We keep getting asked by mid-size hotels for a robot that takes room-service orders, towels and parcels up to the guest at night, when there's one person on the desk. Staff load it, it rides the lift on its own, and the guest types a code and gets only their own goods. I want four lockable compartments at 10 kg each. Each should swallow a 120 x 200 x 330 mm box, and two neighbours should sometimes join up for a 270 mm wide one. A spilt coffee (0.3 l) has to stay inside. Lifts are small, so no more than 550 wide, 600 long and 1150 high, and it must turn on the spot within a 750 mm circle. Two people have to lift it into a van: 65 kg empty at most.

It should do 1.2 m/s on carpet and tile, climb 8 degree ramps, and get over square 20 mm door sills and ramped 50 mm thresholds. On a ramp it must stay put when the power dies, with a full load, and staff must still be able to push it away and get the goods out. A closing door mustn't press a finger with more than 10 N. I need four hours between charges on the dock we already sell: two sprung contacts on the centre line, 143 and 167 mm above the floor, 29.6 V at 5 A.

Plan on 1,000 a year at about 2,500 euros each to build. We're a small service-robot builder with an assembly crew and hand tools. Nobody here welds, and there's money for 20 mould tools of any kind at the very most.

---

## What the ramp asks

I take 55 kg for the robot and 40 kg of goods, 95 kg in all.

- Ramp: 95 x 9.81 x sin 8° = 130 N. On 170 mm tyres that is 5.5 N m a wheel to hold. With about 19 N of rolling drag, climbing takes 6.3 N m.
- Speed: 1.2 m/s is 135 rpm.
- Grip: 130 N must pass through the driven tyres, so they need a good share of the weight, loaded or empty.

## Fitting four boxes and a turning circle into a lift

| Choice | Option | Result |
|---|---|---|
| Compartments | Four in a row | about 608 wide, over 550 |
| | Four stacked | boxes lying flat, 4 x 206 mm plus 366 for chassis and head: 1190, over 1150 |
| | **Two by two** | 420 wide cabinet, 1020 high in all |
| Opening | Drawers | two upper ones out move 20 kg by 330 mm: 65 N m, enough to nod the body |
| | One wide door a tier | shows a guest the neighbour's goods |
| | **Two leaves a tier** | each opens one compartment |
| Drive axle | 200 mm behind the middle | sweeps a 989 mm circle |
| | Mid-length, sprung between fixed castors | tyre load doesn't grow with the goods |
| | **Mid-length, on rockers** | 637 mm circle, and the goods press the tyres down |

## Rockers that load the tyres

Each swing arm pivots 92 mm ahead of the axle and carries a castor 90 mm ahead of the pivot. Most of the cabinet's weight comes down beside the pivot and is shared between wheel and castor. A 108 N spring, 50 mm behind the pivot, still presses the tyre down with 108 x 50 / 92 = 59 N when the castor is lifted off the floor. I estimate 150 N a tyre empty and 210 N loaded. Standing on the ramp then asks a friction of 130 / 420 = 0.31, and climbing it, with the drag, 149 / 420 = 0.35.

Thrust acts 115 mm below the pivot, so driving forward presses each tyre down: with the castor lifted off the floor at a sill, by 115 / 92 = 1.25 times its thrust. In reverse it does the opposite, so reversing over sills is the weaker case.

A body on pivots can nod. A fixed roller between the front castors stops that and takes the first step of a high sill. It stands 6 mm off the floor: carpet edges pass under it, and the nod ends after 6 mm on a 108 mm lever, 3.2°. A larger gap would allow more nod and take more weight off the braked tyres.

## Motor, brake and axle clamp

A bought hub motor gives 8 N m rated and 20 peak, against 6.3 for the climb. Its spring-applied brake holds 8 N m against 5.5. A release button, fed straight from the battery, lifts the brakes for pushing.

The motor's shaft lies in a slot in the arm, and a cap clamps it on its flat. Four M5 screws at 4 N m give about 16 kN, which on the 8 mm wide flat holds 16 x 4 = 64 N m against the motor's peak of 20. Over a 32 mm span it puts about 224 MPa into the cap's 30 x 10 mm section, so it is S355 steel. An 8 mm cap would reach 350 MPa, about its yield.

## A frame without welds

A 4 mm base plate carries the rockers. Columns beside the pivots hold a 3 mm deck, and four short posts lift the cabinet 57 mm above it. The laser scanner looks out through that gap. The frame is screwed together.

## Two equal tiers, to stay within 20 moulds

Both tiers use the same made pieces, a left leaf is a right leaf turned over, one liner moulding makes both top and bottom halves, and one spill tray fits all four compartments. That needs 18 moulds. Separate doors, skins, trims and liners for each tier would make 23.

| Pieces | Material | Process and what it asks |
|---|---|---|
| Base plate, bumper carrier, towers, hinge rails, axle caps | S355 | laser, some bent; flat blanks |
| Shelves, door stops | S235 | laser |
| Battery box and hatch, spring bracket | DC01 | laser, bent where needed |
| Deck, tier floors and roofs | aluminium 5052 | laser; saves mass high up |
| Swing arms | aluminium 6061 | milled, main seats in one set-up |
| Columns, pillars, spacers | aluminium 6061 | turned, tapped ends |
| Posts, uprights, pivot forks | aluminium 6063 | extruded, sawn; constant section |
| Shells, skins, doors, liners, spill trays | ABS | moulded, 2.5 to 3 mm walls, draft |
| Charge panel | ABS V0 | moulded |
| Light rings | opal PC | moulded |
| Bumpers | EPDM | compression moulded |
| Door sector, pinion | acetal, PA6 | moulded |

## Doors that yield to a finger and stay locked

A worm gearmotor turns each leaf through a 3 to 1 gear pair. Moving a leaf asks roughly 0.25 N m: 0.15 to squeeze its foam pads and 0.1 for its weight on the ramp. A slip clutch under the pinion lets go at 0.35 N m. That is 1.05 N m at the hinge and 5.7 N at the free edge, 183 mm out.

A sprung solenoid bolt locks each leaf without power. A key in each rear skin draws both bolts of its tier by cable, and the leaves then pull open against their clutches. The divider slides out only with both leaves open.

## Bumper, power and leads

The front bumper floats on two springs and opens its switches within the first two millimetres, from ahead, a corner or the side. The rear one is fixed.

The battery holds 640 Wh, of which about 12 stay back for the release button. The three 12 V circuits at their full load take 68 W, or 76 W through converters that I take at 90%, the brake coils 23 W and driving about 45 W: 628 / 144 = 4.4 h.

One cable trunk rises behind the liners through 25 mm grommets and parts at a coupling in each tier. Motor and brake leads have a loop for the arm's travel.

Battery, computers, scanner, cameras, castors, shock absorbers, locks, screen and buttons are bought.

## Building and reaching it

Bumpers go on the base plate first, then drive modules, shelves, battery and the pre-built deck. The shell drops over these. The tiers are stacked with the light band trapped between them, and the head closes the top.

Fuses and power board are reached through the rear panel. Battery, driver, motion board, wheels and castors come out from below.

## Check against the brief

| Target | Verdict |
|---|---|
| 550 x 600 x 1150 | met: 490 x 540 x 1020 over the bumpers and head |
| 750 mm circle | met: 637 |
| Riding the lift alone | size met; the link to the lift's control is open, and the buyer must name its interface |
| Only their own goods | locks met: each leaf has its own bolt, and either shut leaf holds the divider in; missed for small things, which a guest can draw through the divider's 28 mm finger hole: it must be left out, and the divider pulled by the catch on its front edge |
| 65 kg | met: 55 |
| Boxes | met: 137 wide at the mouth and 207 high over the spill tray's rim, with 130 x 361 inside the tray; joined, with both trays lifted out, 304 wide and 229 high between the divider's guides |
| 10 kg a compartment | to be tested |
| 0.3 l spill | met at a steady speed by a lift-out tray in each compartment, 130 wide inside with a 33 mm rim and held to the liner's floor by two hook-and-loop dots: front down on an 8° ramp, with the 3.2° nod on top, it holds 33² / (2 x tan 11.2°) x 130 = 0.36 l; braking there by more than about 0.36 m/s² sends some of 0.3 l over the rim, so the tray needs an absorbent mat, its size to be worked out; the liner's 5 mm lip alone would hold only about 0.02 l there, and on a level floor about half a litre a tier, which can run into the neighbour's compartment round the ends of the divider's guides; a cup that falls across a rim is to be tested; missed in joined compartments, whose trays are out: the buyer must agree that no drinks ride there, or a wide tray must be added |
| 1.2 m/s, 8° climb | motor torque met; grip to be tested |
| 20 mm sills | to be tested forward at 0.3 m/s; missed in reverse, where I allow 10 mm; higher ones are marked in its map, and there it turns round and crosses forwards |
| 50 mm ramped threshold | to be tested |
| Holding without power | brake met, 8 against 5.5 N m; missed on a wet ramp with all goods forward, where it may slide below a friction of about 0.43; the roller, which then takes weight off the tyres, must be braked too, by a sprung shoe on its tread, as no brake fits beside it; the shoe must be let off together with their brakes and be too weak to tip the robot in an emergency stop, its force to be worked out and its hold in the wet tested |
| Pushing away, getting goods out | goods met, by key; pushing met while the battery has some charge left, for which the 12 V supplies shut off below 23 V; missed with a dead battery; the release button must get a reserve battery that staff can change, for all the brakes, the roller's too, and its size is to be worked out once that brake's coil is known |
| 10 N door | 5.7 N at the free edge by calculation, clutch to be tested; missed within 105 mm of the hinge, or 115 on a ramp that adds the leaf's 0.1 N m, where the same torque presses harder; the clutch must slip at 0.12 N m, which cuts that to 0.12 x 3 / 10 = 0.036 m, or 0.046 m on that ramp, and a guard must keep fingers out of the rest; the softer clutch spring and the guard's shape are to be worked out; whether the leaf still shuts on a ramp, with 0.36 N m at the hinge against roughly 0.25, is to be tested |
| Four hours | 4.4 h estimated, before the roller's brake, whose coil may draw 628 / 4 - 144 = 13 W at most; to be tested |
| Dock | heights met: strips at 143 and 167 mm; they lie about 14 mm behind the rear bumper's face, so the contacts' reach is to be tested; of its 29.6 V the blocking diodes must drop 0.4 V, as the battery's eight cells take 29.2 V at most, to be tested at the end of a charge |
| 20 moulds, no welding | met: 18, and no welds; for hand tools to do, the sheet supplier must press in the clinch nuts, standoffs, studs and hinge pins |
| 2,500 euros | not costed yet, which must be done before release; equal tiers, shared moulds, sawn profiles and flat blanks serve it |

Known weak spots:
- About 30 N at the head starts the nod when empty. Ramps are taken at 0.5 m/s at most, and heavy goods belong at the back. What push tips it over the roller, also on the ramp, must be worked out, and the roller set further forward if need be: the bumper is in its way now, so the nose must grow with it, within the 60 mm of length that the brief leaves.
- With 6 N m on its screws the axle cap would work close to yield, and the arm's metal over the shaft about at it. At 4 N m both stresses are a third lower, so the cap's screws need a torque wrench and the clamp is to be tested.
- Scanner, navigation computer and chassis shell come out only with the cabinet lifted off.

The model that follows doesn't have the trays' mats, the divider without a hole, the roller's brake, the reserve battery, the softer clutch and its guard, or the roller further forward. All of them hold up its release.

design.py (build123d, millimetres) builds the pieces and their assembly, and ends with product, the parts list, where each made piece names the folder of its shop programs. Its other words: bodies: what moves as one, the first standing still; joins: how the copies of a body hold; joints: a tree, each at 0 in the pose drawn; stops: copies that meet at the end of a range; loops: pins that close a linkage; couples: gears, screws, belts and cables; followers: pushed along until they touch; rolls: how it runs on the floor; springs: their two ends; cables: drawn only; order: each copy with the way it comes from, and how far; show: about six seconds of the product at work; along: threaded on before the wire is fixed; carries: the load of its use; yearly: how many are made in a year; spec: the ratings, loads, sizes and flows of such a product; drives: what moves each axis; tools: tool points with their payload. Part 1 of 5:

FILE: design.py
"""Hotel delivery robot: a differential-drive chassis, two cabinet tiers with four powered doors, and a head with a touchscreen."""

import math

from build123d import *


# Plan of the cabinet: flat front and back, round corners, gently crowned sides. Every shell is an offset of it.
HALF_W, HALF_D = 210, 235
CORNER_R, SIDE_R = 68, 2500
CORNER_Y = HALF_D - CORNER_R
SIDE_TURN = math.asin(CORNER_Y / (SIDE_R - CORNER_R))  # where a side runs into its corner
CORNER_X = HALF_W - SIDE_R + (SIDE_R - CORNER_R) * math.cos(SIDE_TURN)
WALL = 3  # of the moulded shells
DRAFT, ROOT_R = 0.6, 0.75  # on bosses and ribs
CLEAR = {2: 2.4, 3: 3.4, 4: 4.5, 5: 5.5, 6: 6.6, 8: 9}  # clearance holes by screw size
CLINCH_HOLE = {3: 4.2, 4: 5.4, 6: 8.7, 8: 10.5}  # for self-clinching nuts, by screw size
SUNK_HEAD = 6.8  # countersink for ISO 10642 M3
BOSSES = {2.9: (7, 2.3), 3.5: (8, 2.8)}  # boss and pilot hole by thread-forming screw
DOWEL_D, DOWEL_IN, DOWEL_OUT, DOWEL_HOLE = 3, 7, 3, 3.2  # ISO 8752 spring pins that locate a piece on its plate

# Chassis frame
BASE_Z, BASE_T = 40, 4
BASE_TOP = BASE_Z + BASE_T
BASE_FRONT, BASE_REAR = 13, 27.5  # offsets of its edge: the rear bumper is bonded to the wider part
CASTOR_X, CASTOR_Y, CASTOR_ROOM = 128, 168, 71  # the rear pair
SHELF_Z, SHELF_T, SHELF_EDGE, SHELF_Y = 100, 3, -3, 104
SHELF_TOP = SHELF_Z + SHELF_T
SHELF_SPACERS = [(42, 196), (190, 118)]
ROLLER_Y, ROLLER_SHELF, ROLLER_SPACERS, ROLLER_PILLAR = -200, (89, -241), [(42, -196), (72, -112)], (80, -200)
ROLLER_GAP = 6  # above the floor: carpet edges pass under the roller, and it ends the body's nod while the braked tyres still grip
COLUMN_AT = [(100, -104), (174, -107)]  # either side of a pivot fork: they bring the cabinet's weight down to it
DECK_Z, DECK_T, DECK_EDGE = 213, 3, -20.5
DECK_TOP = DECK_Z + DECK_T
PILLAR_D, PILLAR_THREAD = 16, 16
POST_X, POST_Y, POST_W, POST_D, POST_PORT, POST_WALL = 132, 152, 48, 36, 14, 2.5
TRUNK_Y, TRUNK_HOLE, TRUNK_BORE = 186, 30, 25  # every plug of the trunk passes its grommets
COUPLING_AT, COUPLING_Z, COUPLING_D, COUPLING_L = (32, 221), 150, 19, 55  # the trunk parts behind each liner

# Drive wheels and suspension
# Each swing arm is a rocker with a drive wheel behind its pivot and a front castor ahead of it; its spring presses the wheel down.
# Each tyre carries about 150 N empty and 210 N loaded.
# The roller takes the first step of a high sill, and is the stop against tipping: an emergency stop or a push leans the body onto it.
WHEEL_X, WHEEL_R, TYRE_W, BRAKE_R, BRAKE_BACK = 187, 85, 50, 48, -36
AXLE_D, AXLE_FLAT, AXLE_END = 17, 7.5, 112
AXLE_WINDOW, BRAKE_WINDOW, WHEEL_WINDOW = (54, 50), (30, 106), (55, 184)  # in the base plate: cap and motor come out downward
ARM_X, ARM_W, ARM_BOSS_R = 135, 30, 13
PIVOT_Y, PIVOT_Z, PIVOT_D, PIVOT_BUSH = -92, 115, 10, 12
NOSE_Y, NOSE_Z, NOSE_H, NOSE_TIP, STEM_D, STEM_L = -182, 100, 20, 18, 12, 25  # the front castor's seat
FRONT_TRAIL, FRONT_ROOM, FRONT_SWING, BASE_CORNER = 20, 61.5, (12, -10), (88, -135)  # the base plate leaves the front castors room to swivel and to rock
BEAM_Z, BEAM_Y, FLANK_Y = (72, 89), (-60, -34), (-62, -78)  # the arm dips under the shock absorber
SEAT_HALF, SEAT_TOP, SEAT_SHOULDER = 24, 105, -9  # the block that holds the axle; ahead of its shoulder it slopes down under the shock absorber
CAP_Z, CAP_T, CAP_SCREWS = WHEEL_R - AXLE_FLAT, 10, (18, 32)
SEAT_FOOT = CAP_Z + 0.5  # the cap stays clear of the arm, so that its screws squeeze the axle
DAMPER_Y, DAMPER_FOOT, DAMPER_HEAD, DAMPER_PIN, DAMPER_W, LUG_W = -42, 98, 190, 6, 16, 8
DAMPER_L = DAMPER_HEAD - DAMPER_FOOT
ARM_RANGE = (-11, 12)  # the wheel falls 17 or rises 20, and the castor as far the other way
SPRING_WIRE, SPRING_OD, SPRING_COILS, SPRING_FREE, SPRING_L, SPRING_TOP = 2.5, 28, 10, 105, 60, 18  # 108 N; soft, so that it keeps 90 N with the wheel hanging
FORK_T, FORK_FOOT, FORK_L, FORK_Y, FORK_GAP, FORK_SCREWS = 6, 10, 42, -84, ARM_W + 2.4, (24, 26)
TOWER_T, TOWER_FLANGE, TOWER_LEG, TOWER_NOSE, TOWER_BEAM = 4, 32, (34, 84), -54, 182
TOWER_SCREW_X, TOWER_FOOT_SCREWS, TOWER_TOP_SCREWS = 115, (43, 75), (-30, 60)

# Battery and chassis electronics
BATTERY, BATTERY_Y = (170, 180, 130), 5
BOX_T, BOX_GAP, BOX_FOOT, BOX_FLAP = 1.5, 1.5, 17.5, 30
BATTERY_PAD, BATTERY_PAD_R, PAD_FITTED = (90, 150, 6), 8, 4  # one under the battery and one on it
HATCH, HATCH_R, HATCH_TOP = (210, 196, 2), 22, BASE_Z - BOX_T  # its corners clear the rear castors
BATTERY_WINDOW = (180, 190)  # battery and box come out downward, and lay open the driver and the motion board, which hang under the deck
BATTERY_Z = HATCH_TOP + PAD_FITTED
LID_TOP = BATTERY_Z + BATTERY[2] + PAD_FITTED + BOX_T
BOX_SCREWS = [(sx * 97, BATTERY_Y + y) for sx in (1, -1) for y in (-60, 70)]
STANDOFF_H, STANDOFF_D, PCB_T = 10, 4.2, 1.6
DRIVER, DRIVER_Y, DRIVER_SCREWS = (150, 97, 26), 63, (140, 60)
MOTION_BOARD, MOTION_Y, MOTION_SCREWS = (120, 60), -48, (110, 50)
POWER_BOARD, POWER_Y, POWER_SCREWS = (150, 90), 160, (140, 80)
COMPUTER, COMPUTER_Y, COMPUTER_SCREWS = (130, 80, 34), -155, (110, 60)
# Its sockets: the side, y, z, width and height. A plug has PLUG_ROOM straight ahead of each.
SOCKETS, SOCKET_DEPTH, PLUG_ROOM = {"ethernet": (1, -176, 191, 12, 9), "power": (1, -156, 197, 9, 9), "serial": (1, -137, 202, 10, 5), "camera": (-1, -165, 195, 13, 6)}, 6, 38
FAN_Y, FAN_HOLE, FAN_SCREWS = -127, 38, 32
DROP_X, DROP_Y, DROP_SCREWS = 70, -235, 20
LIDAR_Y, LIDAR_D, LIDAR_H, LIDAR_SCREWS, LIDAR_HOLE = -10, 76, 39, 40, 20
ANTENNA_AT, ANTENNA_D, ANTENNA_GROMMET = (-62, -90), 28, (-62, -96)

# Bumpers. The front one floats: two springs seat its V windows on the outer guide screws, and a push from ahead, on a corner or from the side lifts it off them.
BUMPER_SEAM, BUMPER_GAP, BUMPER_TRAVEL, BUMPER_FLOAT = -70, 7, 6, 3
BUMPER_OUTSIDE = [(20.3, 50), (28, 50), (31, 48.8), (33.5, 46), (35, 41), (34.7, 37), (33.3, 33), (31, 30)]
GUIDES, GUIDE_D, GUIDE_L, GUIDE_THREAD, GUIDE_HEAD = [(43, -218), (210, -112)], 8, 8, 6, 16
GUIDE_WASHER = (8.4, 24, 2)  # the carrier lies on nylon washers, 1 under the base plate
CARRIER_Z, CARRIER_T, CARRIER_IN, TONGUE_W, YAW_ROOM = BASE_Z - GUIDE_L + GUIDE_WASHER[2], 5, 8, 120, 1.5  # its corners bear a foot of 300 N
TAB_Y, TAB_TOP, TAB_R, TAB_SLOT, TONGUE_R, ROLLER_WINDOW = -132.5, 78, 10, (-145, -125.5), 5, (54, 82)
EAR_T, EAR_W, EAR_Y, EAR_FOOT, EAR_SCREWS = 2, 110, -108, 16, (30, -98)  # the spring bracket
RETURN_X, RETURN_Z, RETURN_WIRE, RETURN_OD, RETURN_COILS, RETURN_FREE = 43, 67, 0.8, 8, 12, 32  # 15 N together
BRACKET, BRACKET_Y, BRACKET_SCREWS = (84, 18, 4), -149, (33, -151)  # the switch bracket
SWITCH_X, SWITCH_PRESS, SWITCH_SETTING = 14, 0.8, 2  # the bracket is set in its slots so that the resting bumper holds both switches pressed; they open within its first millimetre

# Chassis shell as (offset, z): skirt, ledge, wall, shoulder, chamfer and rim
SHELL_OUTSIDE = [(21.6, 51.5), (21, 82), (16, 86), (14, 194), (10, 198), (9.5, 203), (-12.5, 231), (-14.5, 232), (-22, 232), (-22.4, 219), (-25.6, 219)]
SHELL_INSIDE = [(-25.5, 216), (-19.5, 216), (-19.1, 229), (-14.7, 229), (6.5, 202), (7, 196.7), (11, 192.7), (13, 84.5), (18, 80.5), (18.6, 51.5)]
SHELL_SCREWS, SHELL_EAR = (172, 70), 16
SONAR_Z, SONAR_D, SONAR_MOUTH, SONAR_PITCH, SONAR_CORNER, SIDE_SONAR_Y = 180, 14, 16, 26, 40, -35
EYE_Z, EYE_D, LENS_D = 128, 34, 16
EYE_PORT, EYE_PORT_D = (0, -13.5), 4  # in the bezel's cone, under the lens
EYE_KEY, EYE_SCREWS, EYE_SEAT, CAMERA_EAR = (2.4, 1.2), 52, 11, 2  # a key clocks the bezel, and the camera is screwed to it
PANEL_Z, PANEL, STRIP_RISE, STRIP, STRIP_SCREWS, ROCKER_DROP = 143, (192, 92, 2.5), (24, 0), (90, 10, 3), 64, 23
SERVICE_WINDOW, PANEL_SCREWS, INSERT_D = (160, 72), (176, 60), 5.6  # behind the panel: fuses, plugs and the power board
SLOT_TOP, SLOT_T, SLOT_EDGE, SLOT_SCREWS = 228.5, 2.5, -23, (85, 105)

# Cabinet tiers; heights count from a door's lower edge
TIER_Z, TIER_H = (277, 604), 286
SEAM, SIDE_SEAM, SEAM_SLANT = 2.4, 3, 25  # between the leaves, and at each leaf's hinge
SEAM_LAND, SEAM_RELIEF = 0.8, 55  # a side skin's ends fall away behind a land, so that a leaf's edge swings in with 1.6 to spare
PLATE_T, PLATE_EDGE, FLOOR_TOP, ROOF_Z = 3, -8.5, -1, 287.5
ROOF_TOP = ROOF_Z + PLATE_T
POST_H = TIER_Z[0] + FLOOR_TOP - PLATE_T - DECK_TOP
WAIST_H = TIER_Z[1] + FLOOR_TOP - PLATE_T - TIER_Z[0] - ROOF_TOP
UPRIGHT, UPRIGHT_H, SIDE_UPRIGHT, REAR_UPRIGHT, SKIN_SCREW_Z, SKIN_SCREW_HOLE = 20, ROOF_Z - FLOOR_TOP, (178, 135), (100, 205), (50, 236), 3.8
UPRIGHT_DOWEL = (6, 6)
RIB_T, RIB_H, RIB_END, DOOR_RIBS, REAR_RIBS = 1.5, 7, 20, (6, 72, 134), (-130, -65, 0, 65, 130)  # stiffeners behind the skins
SIDE_RIBS, SIDE_RIB_X, SIDE_RIB_Y = (62, 143, 224), 195, 140  # they span from upright to upright
TRIM_PROFILE = [(-5, -1.2), (-5.1, -8), (-17, -20), (-27, -20), (-26.9, -17.5), (-18, -17.5), (-7.7, -7), (-7.5, -1.2)]
TRIM_BOSS = (185, 100)
WAIST_PROFILE = [(-6, 287.5), (-6.05, 290.8), (-8.5, 293.5), (-17.3, 307), (-20.3, 307), (-10.7, 293), (-10.6, 290.5), (-8, 290.5), (-7.9, 287.5)]
LINER_X, LINER_Y, LINER_H, LINER_FLOOR, LINER_T, LINER_DRAFT, LINER_R = 157, (-217, 170), 144, 16, 2.5, 1.2, 16
LINER_WELL, LINER_SPRUE, LINER_SPRUE_D, LINER_RIBS = (95, 110), (30, -20), 5, [(0, -180, 155), (60, -180, 155), (130, -135, 135)]
LINER_LIP, GROOVE_W, GROOVE_H, GROOVE_MOUTH, GROOVE_FLARE = 5, 7, 6, 14, 20  # behind its lip the liner holds half a litre; the divider's groove has a funnel
DIVIDER_T, DIVIDER_Y, DIVIDER_R, DIVIDER_PLAY = 6, (-216, 163), 8, 2
DIVIDER_H, DIVIDER_Z = 2 * (LINER_H - LINER_FLOOR - LINER_T - LINER_LIP) - DIVIDER_PLAY, FLOOR_TOP + LINER_H - DIVIDER_PLAY / 2
CATCH_W, TENON_L, TENON_PITCH, TENON_PLAY = 30, 20, 160, 0.25  # a strip across the divider's front edge lies behind both leaves, so that either shut leaf holds it in
TRAY, TRAY_R, TRAY_RIM, TRAY_FOOT = (135, 366), 12, 33, 3  # the spill tray passes beside the divider's catch; its feet keep it off the liner's plugs
TRAY_DOT_D, TRAY_DOT_X = 20, 25  # hook-and-loop dots between its feet hold it down
TRAY_AT = (LINER_X / 2, sum(LINER_Y) / 2)

# Door hinges and drives, for the right-hand leaf
HINGE_X, HINGE_Y, HINGE_D, HINGE_SEAT, HINGE_BUSH, DOOR_OPEN = 184, -188, 6, 6.5, 8, 100
RAIL_T, RAIL_Y, RAIL_X, RAIL_H, RAIL_BACK = 3, -224, (12, 137, 160), (21, 33), -202  # the flange is higher at the hinge, where two screws take the eye's moment; the eye bears 290 N
RAIL_HOLES, RAIL_FIT = [(22, 15), (142, 11), (142, 27)], 3.1  # close holes locate the rail; the far one is a slot
LEAF_PLAY = 0.8  # the upper bush stands out of its rail and leaves the leaf this much under the roof
TOP_PIN, KEEPER_AT = (10, 2, 12), (6.7, 156)  # ISO 2341 A: head, its height, and length; a screw's head keeps it down
INNER_T, INNER_Z, INNER_LAP = 2, 25, 2.5  # the inner panel closes the leaf to a box, which resists twisting
FINGER_WAY, FINGER_L, FINGER_W, STOP_REACH, STOP_HEAD = 75, 41, 10, 37, 10  # the open stop
STOP_WASHER = (6.4, 12, 3)  # it spans the clinch nut's hole, and lifts the stop's head to the finger's height
SHUT_STOP = (52, RAIL_BACK + STOP_HEAD / 2)  # the motor holds the upper rail against it while the bolt drops or lifts
MODULE, PINION_TEETH, SECTOR_TEETH, SECTOR_CUT, FACE_W, BACKLASH = 1, 20, 60, 21, 6, 0.2
SECTOR_WAY, PINION_WAY, SECTOR_SCREW_R, SECTOR_SCREW_TURN = 122, 173, 16, 35
CLUTCH_D, CLUTCH_BOSS, SHIM_T, DISC_FITTED = 8, (14, 5), 0.5, 0.6  # two disc springs press with 140 N; the pinion slips at 0.35 N m
GEAR_CENTRES = MODULE * (PINION_TEETH + SECTOR_TEETH) / 2
BOLT_X, BOLT_Y, BOLT_D, BOLT_HOLE, BOLT_STROKE, LOCK_SCREWS = 25, -196, 5, 7.5, 6, 28
KEY_AT, KEY_PLAY, KEY_TURN = (-32, 170), 0.2, 90  # a key lock in each rear skin draws both bolts of its tier by Bowden cables, without power
BOWDEN_D, BOWDEN_BEND, BOWDEN_PITCH, NOZZLE_D, LOCK_NOZZLE = 3, 8, 10, 6, (16, 19)  # the nozzle's reach and height on a solenoid
SHUT_HALL, HALL_R, HALL_WAYS, HALL_SCREW, MAGNET_D = (66, -209), 17, (90, 215), 9, 5  # the end switches read magnets in the upper rail: shut by the bolt, open by the hinge
DOOR_BOARD, DOOR_BOARD_Y, DOOR_BOARD_SCREWS = (100, 56), -110, (90, 46)
DOOR_PAD, DOOR_PAD_R, DOOR_PAD_X = (20, 8, 5), 2, 105  # against rattle: soft open-cell polyurethane, 10 kPa when squeezed to 4 by the liner's mouth, 0.15 N m a leaf

# Head as (offset, z, lift): its rim rises over the front like a visor
HEAD_Z = TIER_Z[1] + ROOF_TOP
VISOR = 16
BROW_PROFILE = [(-5, 891.5, 0), (4.5, 905, 0.3), (6.45, 912, 1), (6.5, 914, 1), (3.5, 914, 1), (3.4, 920.5, 1), (1.8, 920.5, 1), (1.4, 905.8, 0.3), (-5.2, 896.5, 0), (-14, 896.5, 0), (-14.1, 894.5, 0), (-8, 894.5, 0), (-7.9, 891.5, 0)]
HALO_PROFILE = [(8, 914, 1), (7.9, 922, 1), (4.2, 922, 1), (4.1, 920.7, 1), (5.3, 920.7, 1), (5.4, 914, 1)]
LED_W, LED_T, LED_NOTCH = 6, 1.6, (-64, 4)  # zigzag strips, which also bend in their own plane; the head's lead passes a notch in the brow's lip
COVER_OUTSIDE = [(3.7, 920.8, 1), (3.8, 922, 1), (6, 922, 1), (5.95, 923.8, 1), (4, 928, 1), (-4, 937, 0.7), (-18, 945, 0.3), (-36, 950, 0)]
COVER_INSIDE = [(-36.3, 947, 0), (-19, 942.2, 0.3), (-5.8, 934.6, 0.7), (1.1, 926.8, 1), (1.7, 920.8, 1)]
COVER_TOP = COVER_OUTSIDE[-1][1]
BROW_SCREWS, BROW_FOOT = (187, 60), 2
BROW_EYE_Z, BROW_EYE_D, LUX_X, LUX_Z, LUX_D = 908, 20, 27, 921, 12
SIDE_EYE_Z, SIDE_EYE_D, SIDE_EYE_OUT, SIDE_EYE_L = 905, 10, 4, 16  # a round sensor in the middle of each side
BROW_EYE_SCREWS = (9, -210)  # the camera stands on the roof
POD_X, POD_Y, POD_R, POD_LEAN, POD_NOSE, SCREEN_TILT = 152, (-91, 138), 45, 20, (-88, 958), 17.5
SCREEN, WINDOW, SCREEN_UP = (235, 152, 8), (219, 138), 108  # 10.1 inch panel
STRAP_T, STRAP_W, STRAP_Z, STRAP_LEG, STRAP_SCREW_X, STRAP_SCREW_Y = 2, 90, 937, 92, 35, (-132, 147)
WELL_D, WELL_FLOOR, WELL_SCREW = 16, 2.5, 8
SPEAKER_AT, MIC_Y = (85, -160), -168
STOP_X, STOP_RIBS, BUTTON_X, BUTTON_Y, BUTTON_HOLE = -70, 18, (50, 90), 176, 16.2
TABLET, TABLET_Y, TABLET_SCREWS = (120, 85, 20), 50, (90, 70)

UP = (Align.CENTER, Align.CENTER, Align.MIN)
DOWN = (Align.CENTER, Align.CENTER, Align.MAX)


def pair(x, y):
    return [(x, y), (-x, y)]


def quad(x, y):
    return [*pair(x, -y), *pair(x, y)]


def mirrored(points):
    return [p for at in points for p in pair(*at)]


def grid(size, y=0):
    """The four corners of a hole pattern whose middle lies on the centre line."""
    return [(u, y + v) for u, v in quad(size[0] / 2, size[1] / 2)]


def polar(radius, degrees, about=(0, 0)):
    return about[0] + radius * math.cos(math.radians(degrees)), about[1] + radius * math.sin(math.radians(degrees))


def side_x(y, offset=0):
    """How far out the crowned side stands at y."""
    return HALF_W - SIDE_R + math.sqrt((SIDE_R + offset) ** 2 - y**2)


HINGE = (HINGE_X, HINGE_Y)
PINION_AT = polar(GEAR_CENTRES, PINION_WAY, HINGE)
SECTOR_SCREWS = [polar(SECTOR_SCREW_R, SECTOR_WAY + s * SECTOR_SCREW_TURN, HINGE) for s in (-1, 1)]
MAGNETS = [SHUT_HALL, polar(HALL_R, SECTOR_WAY, HINGE)]
HALLS = [SHUT_HALL, polar(HALL_R, SECTOR_WAY + DOOR_OPEN, HINGE)]
HALL_SCREWS = [polar(HALL_SCREW, way, at) for way, at in zip(HALL_WAYS, HALLS)]
KEEPER = polar(*KEEPER_AT, HINGE)
RAIL_BOSSES = [(x, z) for x, low in RAIL_HOLES for z in (low, TIER_H - low)]
DOOR_STOP = polar(FINGER_W / 2 + STOP_HEAD / 2, FINGER_WAY + DOOR_OPEN + 90, polar(STOP_REACH, FINGER_WAY + DOOR_OPEN, HINGE))
MOTOR_SCREWS = [(PINION_AT[0] + x, PINION_AT[1] + y) for x in (8, -25) for y in (-9, 9)]  # 46 x 32 worm gearbox
CASTOR_BOLTS = (61.5, 51.5)  # 77 x 67 castor plate
REAR_PILLARS = [p for s in (-1, 1) for p in pair(CASTOR_X + s * CASTOR_BOLTS[0] / 2, CASTOR_Y + s * CASTOR_BOLTS[1] / 2)]
CASTOR_NUTS = [p for s in (-1, 1) for p in pair(CASTOR_X + s * CASTOR_BOLTS[0] / 2, CASTOR_Y - s * CASTOR_BOLTS[1] / 2)]
PILLARS, COLUMNS = pair(*ROLLER_PILLAR) + REAR_PILLARS, mirrored(COLUMN_AT)
ROLLER_BOLTS = grid(CASTOR_BOLTS[::-1], ROLLER_Y)
SPACERS = mirrored(ROLLER_SPACERS + SHELF_SPACERS)
TIE_POINTS = quad(POST_X + POST_PORT, POST_Y)  # waist spacers and head spacers stand over the posts' outer screws
POST_SCREWS = TIE_POINTS + quad(POST_X - POST_PORT, POST_Y)
UPRIGHTS = quad(*SIDE_UPRIGHT) + pair(*REAR_UPRIGHT)
UPRIGHT_TURNS = (0, 0, 0, 0, 90, 90)
UPRIGHT_DOWELS = [tuple(Vector(at) + Vector(UPRIGHT_DOWEL).rotate(Axis.Z, turn))[:2] for at, turn in zip(UPRIGHTS, UPRIGHT_TURNS)]


def outline(offset, z=0.0, lift=0.0):
    """The plan, grown by offset, at height z. With lift, the front rises by that share of the visor through both front corners."""
    r, rise = CORNER_R + offset, lift * VISOR

    def corner(sx, sy, share):
        turn = SIDE_TURN + share * (math.pi / 2 - SIDE_TURN)
        return Vector(sx * (CORNER_X + r * math.cos(turn)), sy * (CORNER_Y + r * math.sin(turn)), z + (sy < 0) * rise * share**2 * (3 - 2 * share))

    def bend(sx, sy, shares):
        points = [corner(sx, sy, s) for s in shares]
        if sy > 0 or not rise:
            return Edge.make_three_point_arc(points[0], points[len(points) // 2], points[-1])
        ways = [(corner(sx, sy, s + 1e-6) - corner(sx, sy, s - 1e-6)) * (shares[-1] - shares[0]) for s in (shares[0], shares[-1])]
        return Edge.make_spline(points, [w.normalized() for w in ways])

    shares, edges = [k / 12 for k in range(13)], []
    for s in (1, -1):
        edges.append(Edge.make_three_point_arc(corner(s, -s, 0), (s * (HALF_W + offset), 0, z), corner(s, s, 0)))
        edges += [bend(s, s, shares), Edge.make_line(corner(s, s, 1), corner(-s, s, 1)), bend(-s, s, shares[::-1])]
    return Wire(edges)


def plan(offset):
    return Face(outline(offset))


def lofted(profile):
    """A solid through the outlines of a profile, closed by a flat face at its first and its last."""
    return Solid.make_loft([outline(*row) for row in profile], ruled=True)


def ring(profile):
    """A closed section carried all round the plan."""
    wires = [outline(*row) for row in profile]
    faces = [face for a, b in zip(wires, wires[1:] + wires[:1]) for face in Shell.make_loft([a, b], ruled=True).faces()]
    return Solid(Shell(faces)).fix()


def drill(d, places, plane=Plane.XY):
    """Through holes square to a plane, in the piece that is being built."""
    with Locations(plane):
        with Locations(*places):
            Cylinder(d / 2, 1000, mode=Mode.SUBTRACT)


def pin(plane, d, height, draft=DRAFT):
    """A drafted round boss, or the core pin of a hole: d across at the plane, and wider towards its root."""
    return Solid.make_cone(d / 2, d / 2 + height * math.tan(math.radians(draft)), height, plane)


def rooted(piece, solids):
    """Stands ribs or bosses on a wall of the piece that is being built, with round roots."""
    add(solids)
    fillet(piece.edges(Select.NEW), ROOT_R)


def screw_bosses(piece, tops, inward, height, depth, screw=2.9):
    """Bosses for thread-forming screws: their faces lie at tops."""
    planes, (boss, pilot) = [Plane(top, z_dir=inward) for top in tops], BOSSES[screw]
    rooted(piece, [pin(plane, boss, height) for plane in planes])
    add([pin(plane, pilot, depth, -0.5) for plane in planes], mode=Mode.SUBTRACT)


def wall_plane(z, turn=0):
    """On the outside of the chassis wall at height z, facing out: at the front (0), on a front corner (+- degrees) or at the back (180)."""
    (low, z0), (high, z1) = SHELL_OUTSIDE[2:4]
    slope = (low - high) / (z1 - z0)
    r, way = CORNER_R + low - slope * (z - z0), Vector(*polar(1, turn - 90), 0)
    centre = Vector(math.copysign(CORNER_X, turn) * (turn % 180 != 0), CORNER_Y if turn == 180 else -CORNER_Y, z)
    return Plane(centre + way * r, x_dir=(-way.Y, way.X, 0), z_dir=way + Vector(0, 0, slope))


def shoulder_plane(side):
    """In the middle of the chassis' chamfer, at a side sonar, facing out and up."""
    (o0, z0), (o1, z1) = SHELL_OUTSIDE[5:7]
    offset = (o0 + o1) / 2
    way = Vector(*polar(1, math.degrees(math.asin(SIDE_SONAR_Y / (SIDE_R + offset)))), 0)
    way = Vector(side * way.X, way.Y, 0)
    return Plane((side * side_x(SIDE_SONAR_Y, offset), SIDE_SONAR_Y, (z0 + z1) / 2), x_dir=(-way.Y, way.X, 0), z_dir=way * (z1 - z0) + Vector(0, 0, o0 - o1))


SONAR_PLANES = [wall_plane(SONAR_Z), wall_plane(SONAR_Z, SONAR_CORNER).offset(-1), wall_plane(SONAR_Z, -SONAR_CORNER).offset(-1), shoulder_plane(1), shoulder_plane(-1)]
SONAR_PORTS = [plane.shift_origin(plane.from_local_coords(at)) for plane in SONAR_PLANES for at in pair(SONAR_PITCH / 2, 0)]
EYE_PLANE = wall_plane(EYE_Z)
PANEL_PLANE = wall_plane(PANEL_Z, 180)
STRIP_HOLES = [p for rise in STRIP_RISE for p in pair(STRIP_SCREWS / 2, rise)]
POD_PLANE = Plane((0, *POD_NOSE), x_dir=(1, 0, 0), z_dir=(0, *polar(1, 90 + SCREEN_TILT)))
KEY_PLANE = Plane((KEY_AT[0], HALF_D, KEY_AT[1]), x_dir=(-1, 0, 0), z_dir=(0, 1, 0))
SCREEN_PLANE = Plane(POD_PLANE.from_local_coords((0, SCREEN_UP, -WALL)), x_dir=(1, 0, 0), z_dir=POD_PLANE.z_dir)


# ---------------------------------------------------------------- moulded shells


def shell_cores(reach):
    """The side cores for the camera port at the front, and for the service window and its inserts at the back."""

    def tip(plane, at):
        return Plane(plane.from_local_coords((*at, -WALL - 2)), x_dir=(1, 0, 0), z_dir=(0, round(plane.z_dir.Y), 0))

    length = reach + WALL + 2
    with BuildPart() as window:
        with BuildSketch(tip(PANEL_PLANE, (0, 0))):
            RectangleRounded(*SERVICE_WINDOW, 8)
        extrude(amount=length, taper=-DRAFT)
    with BuildPart() as port:
        add(pin(tip(EYE_PLANE, (0, 0)), EYE_D, length))
        with BuildSketch(tip(EYE_PLANE, (0, -EYE_D / 2))):  # the bezel's keyway
            RectangleRounded(EYE_KEY[0], 2 * EYE_KEY[1], 0.5)
        extrude(amount=length, taper=-DRAFT)
    return [port.solid(), window.solid(), *[pin(tip(PANEL_PLANE, at), INSERT_D - 0.1, length) for at in grid(PANEL_SCREWS)]]


def moulded_shell():
    cores = shell_cores(2)
    with BuildPart() as shell:
        add(ring(SHELL_OUTSIDE + SHELL_INSIDE))
        with BuildSketch(Plane.XY.offset(DECK_TOP)):  # ears that lie on the deck
            with Locations(*quad(SHELL_SCREWS[0] + 3, SHELL_SCREWS[1])):
                SlotOverall(SHELL_EAR + 6, SHELL_EAR)
        extrude(amount=WALL)
        with BuildSketch(Plane.XY.offset(DECK_TOP)):
            with Locations(*quad(*SHELL_SCREWS)):
                Circle(CLEAR[4] / 2)
        extrude(amount=WALL, mode=Mode.SUBTRACT)
        add(cores, mode=Mode.SUBTRACT)
    return shell.part


def make_chassis_shell():
    blank, r, mouth = moulded_shell(), SONAR_D / 2, SONAR_MOUTH / 2
    with BuildPart() as port:
        with BuildSketch(Plane.XZ):
            Polygon((0, -5), (r, -5), (r, r - mouth), (mouth + 3, 3), (0, 3), align=None)
        revolve(axis=Axis.Z)
    with BuildPart() as shell:
        add(blank)
        with Locations(*SONAR_PORTS):
            add(port.part, mode=Mode.SUBTRACT)
    return shell.part


def make_slot_cover():
    under, foot = SLOT_TOP - SLOT_T, DECK_TOP + WALL
    chimney = POST_H - (SLOT_TOP - DECK_TOP) - 4
    body = lofted([(SLOT_EDGE - SLOT_T - 0.2, under), (SLOT_EDGE - SLOT_T, foot), (SLOT_EDGE, foot), (SLOT_EDGE - 0.2, SLOT_TOP)])
    with BuildPart() as cover:
        add(body)
        rooted(cover, [pin(Plane((x, y, DECK_TOP)), 13, under - DECK_TOP + 1, 1) for x, y in quad(*SLOT_SCREWS)])  # screw wells that stand on the deck
        add([pin(Plane((x, y, DECK_TOP + SLOT_T)), 9, 12, 1) for x, y in quad(*SLOT_SCREWS)], mode=Mode.SUBTRACT)
        top = Plane((0, TRUNK_Y, SLOT_TOP + chimney), z_dir=(0, 0, -1))  # sleeve round the trunk, behind the lidar
        rooted(cover, [pin(top, TRUNK_BORE + 4, chimney + 1, 1)])
        add(pin(top, TRUNK_BORE, chimney + SLOT_T, 1), mode=Mode.SUBTRACT)
        with BuildSketch(Plane.XY.offset(under)):
            with Locations(*quad(POST_X, POST_Y)):
                RectangleRounded(POST_W + 1, POST_D + 1, 4.5)
            with Locations((0, LIDAR_Y)):
                Circle(LIDAR_D / 2 + 1)
            with Locations(ANTENNA_AT):
                Circle(3)
        extrude(amount=SLOT_T, mode=Mode.SUBTRACT)
        drill(CLEAR[4], quad(*SLOT_SCREWS))
    return cover.part


def bumper(seat, start, end):
    """A hollow rubber nose from y = start to end, whose inner leg is bonded to a plate at height seat."""
    section = ring([(20, seat), *BUMPER_OUTSIDE, (29.3, 30), (29, 44.5), (27.5, 46.5), (24.5, 46.5), (24.2, seat)])
    with BuildPart() as nose:
        add(section)
        with Locations((0, (start + end) / 2, BASE_Z)):
            Box(600, end - start, 60, mode=Mode.INTERSECT)
    return nose.part


def make_front_bumper():
    return bumper(CARRIER_Z + CARRIER_T, -300, BUMPER_SEAM - BUMPER_GAP)


def make_rear_bumper():
    return bumper(BASE_TOP, BUMPER_SEAM, 300)


def make_camera_bezel():
    r, neck, back = EYE_D / 2 - 0.1, LENS_D / 2, WALL + 2
    with BuildPart() as bezel:
        with BuildSketch(Plane.XZ):
            Polygon((r - 0.1, 0.3), (r - 2, 0.3), (neck + 0.1, -6), (neck, -EYE_SEAT), (neck + 2, -EYE_SEAT), (neck + 2.1, -7.2), (r - 3.2, -WALL), (r - 2.1, -WALL), (r - 2, -back), (r + 3.95, -back), (r + 4, -WALL), (r, -WALL), align=None)
        revolve(axis=Axis.Z)
        with BuildSketch(Plane.XY.offset(-WALL)):  # key
            with Locations((0, -r)):
                RectangleRounded(EYE_KEY[0] - 0.1, 2 * EYE_KEY[1] - 0.2, 0.5)
        extrude(amount=WALL)
        with BuildSketch(Plane.XY.offset(-WALL)):  # lugs and bosses for the camera
            SlotCenterToCenter(EYE_SCREWS, 10)
            holes(EYE_D + 2, [(0, 0)])
        extrude(amount=WALL - back)
        screw_bosses(bezel, [(x, 0, -EYE_SEAT) for x, _ in pair(EYE_SCREWS / 2, 0)], (0, 0, 1), EYE_SEAT - back + 1, EYE_SEAT - WALL)
        drill(EYE_PORT_D, [EYE_PORT])
    return bezel.part


def make_charge_panel():
    with BuildPart() as panel:
        with BuildSketch():
            RectangleRounded(*PANEL[:2], 8)
        extrude(amount=PANEL[2], taper=3)
        with BuildSketch(Plane.XY.offset(PANEL[2])):  # a land under each strip
            with Locations(*[(0, rise) for rise in STRIP_RISE]):
                SlotOverall(STRIP[0] + 5, STRIP[1] + 5)
        extrude(amount=1, taper=30)
        drill(CLEAR[3], STRIP_HOLES)
        drill(CLEAR[4], grid(PANEL_SCREWS))
        drill(20, [(0, -ROCKER_DROP)])  # round rocker switch, 20 mm cut-out
    return panel.part


def make_tier_trim():
    body, under = ring(TRIM_PROFILE), FLOOR_TOP - PLATE_T
    with BuildPart() as trim:
        add(body)
        screw_bosses(trim, [(x, y, under) for x, y in quad(*TRIM_BOSS)], (0, 0, -1), 14.5, 13.5)
    return trim.part


def make_waist_light():
    body = ring(WAIST_PROFILE)
    with BuildPart() as band:
        add(body)
    return band.part


SKIN_PROFILE = [(-1, 0.1), (0, 1.5), (0, TIER_H - 1.5), (-1, TIER_H - 0.1), (-2, TIER_H), (-WALL, TIER_H - 0.1), (-WALL, 0.1), (-2, 0)]
SEAM_X, SEAM_Y = polar(CORNER_R, math.degrees(SIDE_TURN), (CORNER_X, CORNER_Y))


def seam_plane(sx, sy, gap):
    """The slanted cut between a side skin and the door or rear skin, facing away from the side skin."""
    return Plane((sx * SEAM_X, sy * (SEAM_Y + gap / 2), 0), z_dir=(sx * polar(1, 90 + SEAM_SLANT)[0], sy * polar(1, 90 + SEAM_SLANT)[1], 0))


def relief_plane(sy):
    """The bevel inside an end of the right-hand side skin, facing away from the skin."""
    land = seam_plane(1, sy, -SIDE_SEAM).origin - Vector(polar(SEAM_LAND, sy * SEAM_SLANT))
    return Plane(land, z_dir=(polar(1, 90 + SEAM_RELIEF)[0], sy * polar(1, 90 + SEAM_RELIEF)[1], 0))


def rib(start, end, thick, way, depth):
    """A drafted rib: its crest runs from start to end, its root lies depth further along way."""
    run, grow = Vector(end) - Vector(start), depth * math.tan(math.radians(DRAFT))
    flank = Plane(start, x_dir=run, z_dir=run.cross(Vector(way))).offset(-thick / 2)
    return Solid.make_wedge(run.length, depth, thick, -grow, -grow, run.length + grow, thick + grow, flank)


def make_door():
    skin, crest = ring(SKIN_PROFILE), HALF_D - WALL - RIB_H
    runs = [((x, -crest, RAIL_T), (x, -crest, TIER_H - RAIL_T)) for x in DOOR_RIBS] + [((DOOR_RIBS[0], -crest, z), (DOOR_RIBS[-1], -crest, z)) for z in (INNER_Z, TIER_H - INNER_Z)]
    ribs = [rib(*run, RIB_T, (0, -1, 0), RIB_H + 1) for run in runs]
    with BuildPart() as door:
        add(skin)
        with Locations((SEAM / 2, -100, -5)):
            Box(300, 200, 300, align=(Align.MIN, Align.MAX, Align.MIN), mode=Mode.INTERSECT)
        split(bisect_by=seam_plane(1, -1, SIDE_SEAM))
        rooted(door, ribs[0] + ribs[1:])
        screw_bosses(door, [(x, RAIL_Y, z) for x, z in RAIL_BOSSES], (0, -1, 0), 9, 8)
    return door.part


def make_side_skin():
    skin, face = ring(SKIN_PROFILE), SIDE_UPRIGHT[0] + UPRIGHT / 2
    inner, mid_wall = side_x(SIDE_UPRIGHT[1], -WALL), Solid.extrude(plan(-WALL / 2), (0, 0, TIER_H))
    with BuildPart() as side:
        add(skin)
        with Locations((150, 0, -5)):
            Box(100, 400, 300, align=(Align.MIN, Align.CENTER, Align.MIN), mode=Mode.INTERSECT)
        for sy in (1, -1):
            split(bisect_by=seam_plane(1, sy, -SIDE_SEAM), keep=Keep.BOTTOM)
            split(bisect_by=relief_plane(sy), keep=Keep.BOTTOM)
        rooted(side, [rib((SIDE_RIB_X, -SIDE_RIB_Y, z), (SIDE_RIB_X, SIDE_RIB_Y, z), RIB_T, (1, 0, 0), HALF_W - SIDE_RIB_X) & mid_wall for z in SIDE_RIBS])
        screw_bosses(side, [(face, s * SIDE_UPRIGHT[1], z) for s in (1, -1) for z in SKIN_SCREW_Z], (1, 0, 0), inner - face + 1, inner - face, 3.5)
    return side.part


def make_rear_skin():
    skin, face, inner = ring(SKIN_PROFILE), REAR_UPRIGHT[1] + UPRIGHT / 2, HALF_D - WALL
    with BuildPart() as rear:
        add(skin)
        with Locations((0, 150, -5)):
            Box(500, 100, 300, align=(Align.CENTER, Align.MIN, Align.MIN), mode=Mode.INTERSECT)
        for sx in (1, -1):
            split(bisect_by=seam_plane(sx, 1, 0))
        rooted(rear, [rib((x, inner - RIB_H, RIB_END), (x, inner - RIB_H, TIER_H - RIB_END), RIB_T, (0, 1, 0), RIB_H + 1) for x in REAR_RIBS])
        screw_bosses(rear, [(x, face, z) for x, _ in pair(*REAR_UPRIGHT) for z in SKIN_SCREW_Z], (0, 1, 0), inner - face + 1, inner - face, 3.5)
        with BuildSketch(KEY_PLANE):  # cam lock cut-out, 19 with flats of 16
            Circle((CAM_LOCK_D + KEY_PLAY) / 2)
            Rectangle(2 * CAM_LOCK_D, CAM_LOCK_FLAT + KEY_PLAY, mode=Mode.INTERSECT)
        extrude(amount=-WALL, mode=Mode.SUBTRACT)
    return rear.part


def tub(inset, top=LINER_H):
    """The liner's outer form less inset, running on past its open front."""
    lean = (LINER_H - LINER_FLOOR - inset) * math.tan(math.radians(LINER_DRAFT))
    with BuildPart() as form:
        with BuildSketch(Plane.XY.offset(LINER_FLOOR + inset)):
            with Locations((0, LINER_Y[1] - 300)):
                RectangleRounded(2 * (LINER_X - inset - lean), 2 * (300 - inset - lean), LINER_R - inset)
        extrude(amount=top - LINER_FLOOR - inset, taper=-LINER_DRAFT)
        fillet(form.faces().sort_by(Axis.Z)[0].edges(), 9 - inset)
    return form.part


LINER_MOUTH = Plane((0, LINER_Y[0], LINER_FLOOR), x_dir=(1, 0, 0), z_dir=(0, *polar(1, -1)))


def make_liner_half():
    crest, front = LINER_FLOOR + LINER_T + LINER_LIP, LINER_Y[0]
    lip = rib((-LINER_X, front, crest), (LINER_X, front, crest), 2 * LINER_T, (0, 0, -1), LINER_LIP + 1)
    outer, inner = tub(0), tub(LINER_T, LINER_H + 1) - lip
    guide = [(GROOVE_MOUTH / 2, front + 5), (GROOVE_W / 2, front + 5 + GROOVE_FLARE), (GROOVE_W / 2, DIVIDER_Y[1] - 12)]
    with BuildPart() as liner:
        add(outer)
        with BuildSketch(Plane.XY.offset(LINER_H)):  # flange on which the two halves are cemented together
            with Locations((0, LINER_Y[1] - 300)):
                RectangleRounded(2 * (LINER_X + 4), 2 * (300 + 3), LINER_R + 6)
        extrude(amount=-LINER_T, taper=2)
        add(inner, mode=Mode.SUBTRACT)
        split(bisect_by=LINER_MOUTH)
        rooted(liner, [rib((sx, y0, 0), (sx, y1, 0), 1.4, (0, 0, 1), LINER_FLOOR + 1) for x, y0, y1 in LINER_RIBS for sx in {x, -x}])
        add(rib((0, front + 1, crest), (0, guide[-1][1], crest), 1.4, (0, 0, -1), LINER_LIP + 1))  # the divider runs on this rib, between two guides
        with BuildSketch(Plane.XY.offset(crest + GROOVE_H)):
            Polygon(*guide, *[(x + 1.4, y) for x, y in guide[::-1]], align=None)
            mirror(about=Plane.YZ)
        extrude(amount=GROOVE_H + LINER_LIP + 1, dir=(0, 0, -1), taper=-DRAFT)
        rooted(liner, [pin(Plane((x, y, 0)), 13, LINER_FLOOR + 1, 1) for x, y in quad(*LINER_WELL)])
        add([pin(Plane((x, y, LINER_T)), 9, LINER_FLOOR + 1, 1) for x, y in quad(*LINER_WELL)], mode=Mode.SUBTRACT)
        add(pin(Plane((*LINER_SPRUE, 0)), LINER_SPRUE_D, LINER_FLOOR + 1, 1))  # foot on which the sprue stands
        drill(CLEAR[4], quad(*LINER_WELL))
    return liner.part


def make_spill_tray():
    """Stands behind the liner's lip, and fits either side; on a ramp it holds a spilt coffee."""
    wide, deep = TRAY
    with BuildPart() as tray:
        with BuildSketch(Plane.XY.offset(TRAY_FOOT)):
            RectangleRounded(wide, deep, TRAY_R)
        extrude(amount=LINER_T + TRAY_RIM, taper=-DRAFT)
        with BuildSketch(Plane.XY.offset(TRAY_FOOT + LINER_T)):
            RectangleRounded(wide - 2 * LINER_T, deep - 2 * LINER_T, TRAY_R - LINER_T)
        extrude(amount=TRAY_RIM + 1, taper=-DRAFT, mode=Mode.SUBTRACT)
        add([rib((x, -150, 0), (x, 150, 0), 3, (0, 0, 1), TRAY_FOOT + 1) for x in (-50, 0, 50)])  # feet
    return tray.part


SIDE_EYES = [Plane((s * (HALF_W + SIDE_EYE_OUT), 0, SIDE_EYE_Z), z_dir=(s, 0, 0)) for s in (1, -1)]


def brow_ports(reach):
    """The side cores for the camera and the light sensor."""
    return [Solid.make_cylinder(d / 2, reach + 12, Plane((x, 6 - HALF_D, z), z_dir=(0, -1, 0))) for x, z, d in ((0, BROW_EYE_Z, BROW_EYE_D), (LUX_X, LUX_Z, LUX_D))]

def moulded_brow():
    body = ring(BROW_PROFILE)
    with BuildPart() as brow:
        add(body)
        with BuildSketch(Plane.XY.offset(HEAD_Z)):  # ears that lie on the roof
            with Locations(*quad(BROW_SCREWS[0] + 4, BROW_SCREWS[1])):
                SlotOverall(22, 14)
        extrude(amount=BROW_FOOT)
        with BuildSketch(Plane.XY.offset(HEAD_Z)):
            with Locations(*quad(*BROW_SCREWS)):
                Circle(CLEAR[4] / 2)
            with Locations(*pair(*HINGE)):  # room for the top pins' heads
                Circle(TOP_PIN[0] / 2 + 0.6)
        extrude(amount=WALL, mode=Mode.SUBTRACT)
        with Locations((side_x(LED_NOTCH[0], 2.5), LED_NOTCH[0], BROW_PROFILE[5][1])):
            Box(6, LED_NOTCH[1], LED_W, mode=Mode.SUBTRACT)
        add(brow_ports(2), mode=Mode.SUBTRACT)
    return brow.part


def make_brow():
    blank = moulded_brow()
    with BuildPart() as brow:
        add(blank)
        with Locations(*SIDE_EYES):
            Cylinder(SIDE_EYE_D / 2, SIDE_EYE_L, mode=Mode.SUBTRACT)
    return brow.part


def make_head_light():
    body = ring(HALO_PROFILE)
    with BuildPart() as halo:
        add(body)
    return halo.part


def pod(inset, start):
    """The screen pod's outer form less inset, from height start up to its sloping face."""
    grow = (COVER_TOP - start) * math.tan(math.radians(POD_LEAN)) - inset / math.cos(math.radians(POD_LEAN))
    with BuildPart() as form:
        with BuildSketch(Plane.XY.offset(start)):
            with Locations((0, sum(POD_Y) / 2)):
                RectangleRounded(2 * (POD_X + grow), POD_Y[1] - POD_Y[0] + 2 * grow, POD_R + grow)
        extrude(amount=90, taper=POD_LEAN)
        split(bisect_by=POD_PLANE.offset(-inset), keep=Keep.BOTTOM)
        fillet(form.faces().sort_by(Axis.Z)[-1].edges(), 6 - inset)
    return form.part


def make_top_cover():
    body, under, seat = lofted(COVER_INSIDE + COVER_OUTSIDE), COVER_TOP - WALL, HEAD_Z + WAIST_H
    outer, inner = pod(0, COVER_TOP - 1), pod(WALL, under - 1)
    with BuildPart() as cover:
        add(body)
        add(outer)
        add(inner, mode=Mode.SUBTRACT)
        with BuildSketch(Plane.XY.offset(under)):
            with Locations((0, POD_PLANE.from_local_coords((0, SCREEN_UP)).Y)):
                RectangleRounded(WINDOW[0], WINDOW[1] * math.cos(math.radians(SCREEN_TILT)), 2)
        extrude(amount=80, taper=-1, mode=Mode.SUBTRACT)
        for x, y in TIE_POINTS:  # screw wells, closed by plugs
            add(pin(Plane((x, y, seat)), WELL_D + 4, under - seat + 1))
            add(pin(Plane((x, y, COVER_TOP), z_dir=(0, 0, -1)), WELL_D, COVER_TOP - seat - WELL_FLOOR, -DRAFT), mode=Mode.SUBTRACT)
        drill(WELL_SCREW + 0.6, TIE_POINTS, Plane.XY.offset(seat))
        rooted(cover, [rib((x, POD_Y[1] + 3, STRAP_Z), (x, BUTTON_Y + 20, STRAP_Z), RIB_T, (0, 0, 1), under - STRAP_Z + 1) for x in (STOP_X - STOP_RIBS, STOP_X + STOP_RIBS)])
        screw_bosses(cover, [(s * STRAP_SCREW_X, y, STRAP_Z) for s in (1, -1) for y in STRAP_SCREW_Y], (0, 0, 1), under - STRAP_Z + 1, under - STRAP_Z + 0.5)
        with BuildSketch(Plane.XY.offset(under)):  # speaker grilles, microphone grille and button holes
            with Locations(*pair(*SPEAKER_AT)):
                for y, length in ((0, 32), (6, 28), (-6, 28), (12, 18), (-12, 18)):
                    with Locations((0, y)):
                        SlotOverall(length, 2.5)
            with Locations((0, MIC_Y)):
                for radius, count in ((5, 6), (10.5, 12), (16, 18)):
                    with PolarLocations(radius, count):
                        Circle(1.5)
            with Locations(*[(x, BUTTON_Y) for x in (STOP_X, *BUTTON_X)]):
                Circle(BUTTON_HOLE / 2)
        extrude(amount=WALL, mode=Mode.SUBTRACT)
    return cover.part


# ---------------------------------------------------------------- plates and bent sheet


def rounded(corners):
    """A face from corners (x, y, radius)."""
    face = Face(Wire.make_polygon([(x, y) for x, y, _ in corners]))
    for x, y, radius in corners:
        if radius:
            face = face.fillet_2d(radius, [min(face.vertices(), key=lambda v: math.hypot(v.X - x, v.Y - y))])
    return face if face.normal_at().Z > 0 else -face


def folded(line, t, r):
    """The section of a sheet t thick along a middle line, with bends of inside radius r."""
    ways = [(Vector(b) - Vector(a)).normalized() for a, b in zip(line, line[1:])]
    sides = {1: [], -1: []}
    for point, before, after in zip(line, ways[:1] + ways, ways + ways[-1:]):
        turn, across = before.cross(after).Z, Vector(-(before + after).Y, (before + after).X) / (1 + before.dot(after))
        for side, corners in sides.items():
            at = Vector(point) + across * (side * t / 2)
            corners.append((at.X, at.Y, 0 if abs(turn) < 1e-9 else r if turn * side > 0 else r + t))
    return rounded(sides[1] + sides[-1][::-1])


def holes(d, places):
    """Round holes in the sketch that is being drawn."""
    with Locations(*places):
        Circle(d / 2, mode=Mode.SUBTRACT)


def castor_room(y0, y1):
    """Cuts the front castors' room, for swivel axes from y0 to y1, out of the sketch that is being drawn."""
    with Locations(*pair(ARM_X, NOSE_Y + (y0 + y1) / 2)):
        SlotCenterToCenter(abs(y1 - y0), 2 * FRONT_ROOM, rotation=90, mode=Mode.SUBTRACT)


def make_base_plate():
    front, rear = plan(BASE_FRONT), plan(BASE_REAR)
    with BuildPart() as plate:
        with BuildSketch(Plane.XY.offset(BASE_Z)) as blank:
            add(rear)
            with Locations((0, BUMPER_SEAM - 150)):
                Rectangle(600, 300, mode=Mode.SUBTRACT)
            add(front)
            castor_room(*FRONT_SWING)
            with Locations(*pair(BASE_CORNER[0] + 100, BASE_CORNER[1] - 100)):
                Rectangle(200, 200, mode=Mode.SUBTRACT)
            fillet([v for v in blank.vertices() if abs(v.X) > BASE_CORNER[0] - 1 and v.Y < BASE_CORNER[1] + 1], 4)
            holes(2 * CASTOR_ROOM, pair(CASTOR_X, CASTOR_Y))
            for x, window in ((WHEEL_X, WHEEL_WINDOW), (ARM_X + ARM_W / 2 - 2 + BRAKE_WINDOW[0] / 2, BRAKE_WINDOW), (AXLE_END - 1 + AXLE_WINDOW[0] / 2, AXLE_WINDOW)):
                with Locations(*pair(x, 0)):
                    RectangleRounded(*window, 6, mode=Mode.SUBTRACT)
            with Locations((0, ROLLER_Y)):
                RectangleRounded(*ROLLER_WINDOW, 6, mode=Mode.SUBTRACT)
            with Locations((0, sum(TAB_SLOT) / 2)):
                RectangleRounded(TONGUE_W + 2 * (BUMPER_FLOAT + YAW_ROOM), TAB_SLOT[1] - TAB_SLOT[0], 2, mode=Mode.SUBTRACT)
            with Locations((0, BATTERY_Y)):
                RectangleRounded(*BATTERY_WINDOW, 4, mode=Mode.SUBTRACT)
            holes(CLEAR[8], COLUMNS + pair(DROP_X, DROP_Y))
            holes(CLEAR[6], FORK_BOLTS + TOWER_FOOT_BOLTS + SPACERS)
            holes(4, BOX_SCREWS + pair(*EAR_SCREWS) + pair(*BRACKET_SCREWS))
            holes(GUIDE_THREAD, mirrored(GUIDES))
            holes(DOWEL_HOLE, FORK_DOWELS)
            holes(3, DROP_BOLTS)
        extrude(amount=BASE_T)
    return plate.part


FORK_BOLTS = [(s * ARM_X + x, y) for s in (1, -1) for x, y in grid(FORK_SCREWS, FORK_Y)]
FORK_DOWELS = [(s * ARM_X, FORK_Y + way * FORK_SCREWS[1] / 2) for s in (1, -1) for way in (-1, 1)]
TOWER_FOOT_BOLTS = mirrored([(TOWER_SCREW_X, y) for y in TOWER_FOOT_SCREWS])
TOWER_TOP_BOLTS = mirrored([(TOWER_SCREW_X, y) for y in TOWER_TOP_SCREWS])
DROP_BOLTS = mirrored([(DROP_X + s * DROP_SCREWS / 2, DROP_Y) for s in (-1, 1)])
LOCK_BOLTS = mirrored([(BOLT_X + s * LOCK_SCREWS / 2, BOLT_Y) for s in (-1, 1)])
SWITCH_Y = TAB_Y - CARRIER_T + SWITCH_PRESS - 8.9  # the free plunger stands 8.9 above the switch's holes
SWITCH_BOLTS = mirrored([(SWITCH_X + s * 4.75, SWITCH_Y) for s in (-1, 1)])  # subminiature microswitch, 9.5 mm hole pitch
FAN_BOLTS = grid((FAN_SCREWS, FAN_SCREWS), FAN_Y)


def make_battery_hatch():
    with BuildPart() as hatch:
        with BuildSketch(Plane.XY.offset(HATCH_TOP)):
            with Locations((0, BATTERY_Y)):
                RectangleRounded(*HATCH[:2], HATCH_R)
            holes(CLEAR[4], BOX_SCREWS)
        extrude(amount=-HATCH[2])
    return hatch.part


def make_castor_shelf():
    """Over the rear castors; it carries the power board."""
    edge = plan(SHELF_EDGE)
    with BuildPart() as shelf:
        with BuildSketch(Plane.XY.offset(SHELF_Z)) as blank:
            add(edge)
            with Locations((0, SHELF_Y - 200)):
                Rectangle(600, 400, mode=Mode.SUBTRACT)
            fillet(blank.vertices().group_by(Axis.Y)[0], 5)
            holes(CLEAR[8], REAR_PILLARS)
            holes(CLINCH_HOLE[8], CASTOR_NUTS)
            holes(CLEAR[6], mirrored(SHELF_SPACERS))
            holes(STANDOFF_D, grid(POWER_SCREWS, POWER_Y))
        extrude(amount=SHELF_T)
    return shelf.part


def make_roller_shelf():
    """Between the front castors; the threshold roller is bolted under it, and the fan stands on it."""
    half = [(ROLLER_SHELF[0], -SHELF_Y), (ROLLER_SHELF[0], ROLLER_PILLAR[1] - 10), (ROLLER_SPACERS[0][0] + 6, ROLLER_SHELF[1])]  # the drop sensors' leads pass its cut corners
    with BuildPart() as shelf:
        with BuildSketch(Plane.XY.offset(SHELF_Z)):
            add(rounded([(x, y, 8) for x, y in half + [(-x, y) for x, y in half[::-1]]]))
            holes(CLEAR[8], pair(*ROLLER_PILLAR))
            holes(CLINCH_HOLE[8], ROLLER_BOLTS)
            holes(CLEAR[6], mirrored(ROLLER_SPACERS))
            holes(FAN_HOLE, [(0, FAN_Y)])
            holes(3, FAN_BOLTS)
        extrude(amount=SHELF_T)
    return shelf.part


def make_deck():
    edge = plan(DECK_EDGE)
    with BuildPart() as deck:
        with BuildSketch(Plane.XY.offset(DECK_Z)):
            add(edge)
            holes(CLEAR[8], PILLARS + COLUMNS)
            holes(CLEAR[6], POST_SCREWS + TOWER_TOP_BOLTS)
            holes(CLEAR[3], grid((LIDAR_SCREWS, LIDAR_SCREWS), LIDAR_Y) + grid(COMPUTER_SCREWS, COMPUTER_Y))
            holes(CLINCH_HOLE[4], quad(*SHELL_SCREWS) + quad(*SLOT_SCREWS))
            holes(CLINCH_HOLE[3], grid(DRIVER_SCREWS, DRIVER_Y))
            holes(STANDOFF_D, grid(MOTION_SCREWS, MOTION_Y))
            holes(TRUNK_HOLE, [(0, TRUNK_Y), ANTENNA_GROMMET])
            holes(LIDAR_HOLE, [(0, LIDAR_Y)])
        extrude(amount=DECK_T)
    return deck.part


def make_tier_floor():
    edge = plan(PLATE_EDGE)
    with BuildPart() as floor:
        with BuildSketch(Plane.XY.offset(FLOOR_TOP - PLATE_T)):
            add(edge)
            holes(CLEAR[6], POST_SCREWS + UPRIGHTS)
            holes(DOWEL_HOLE, UPRIGHT_DOWELS)
            holes(CLEAR[3], quad(*TRIM_BOSS))
            holes(CLINCH_HOLE[4], quad(*LINER_WELL))
            holes(CLINCH_HOLE[6], pair(*DOOR_STOP))
            holes(HINGE_SEAT, pair(*HINGE))
            holes(TRUNK_HOLE, [(0, TRUNK_Y)])
        extrude(amount=PLATE_T)
    return floor.part


def make_tier_roof():
    edge = plan(PLATE_EDGE)
    with BuildPart() as roof:
        with BuildSketch(Plane.XY.offset(ROOF_Z)):
            add(edge)
            holes(CLEAR[6], TIE_POINTS + UPRIGHTS)
            holes(DOWEL_HOLE, UPRIGHT_DOWELS)
            holes(CLEAR[3], grid(TABLET_SCREWS, TABLET_Y))
            holes(11, pair(*PINION_AT))
            holes(BOLT_D + 2, pair(BOLT_X, BOLT_Y))
            holes(CLINCH_HOLE[4], quad(*BROW_SCREWS))
            holes(CLINCH_HOLE[6], pair(*SHUT_STOP))
            holes(3, LOCK_BOLTS + mirrored([*HALL_SCREWS, KEEPER, BROW_EYE_SCREWS]))
            holes(STANDOFF_D, grid(DOOR_BOARD_SCREWS, DOOR_BOARD_Y))
            holes(HINGE_D, pair(*HINGE))
            holes(TRUNK_HOLE, [(0, TRUNK_Y)])
        extrude(amount=PLATE_T)
        with Locations(*[Plane((x, y, ROOF_Z), z_dir=(0, 0, -1)) for x, y in mirrored(MOTOR_SCREWS)]):  # the upper rails sweep under these screws
            CounterSinkHole(CLEAR[3] / 2, SUNK_HEAD / 2, counter_sink_angle=90)
    return roof.part
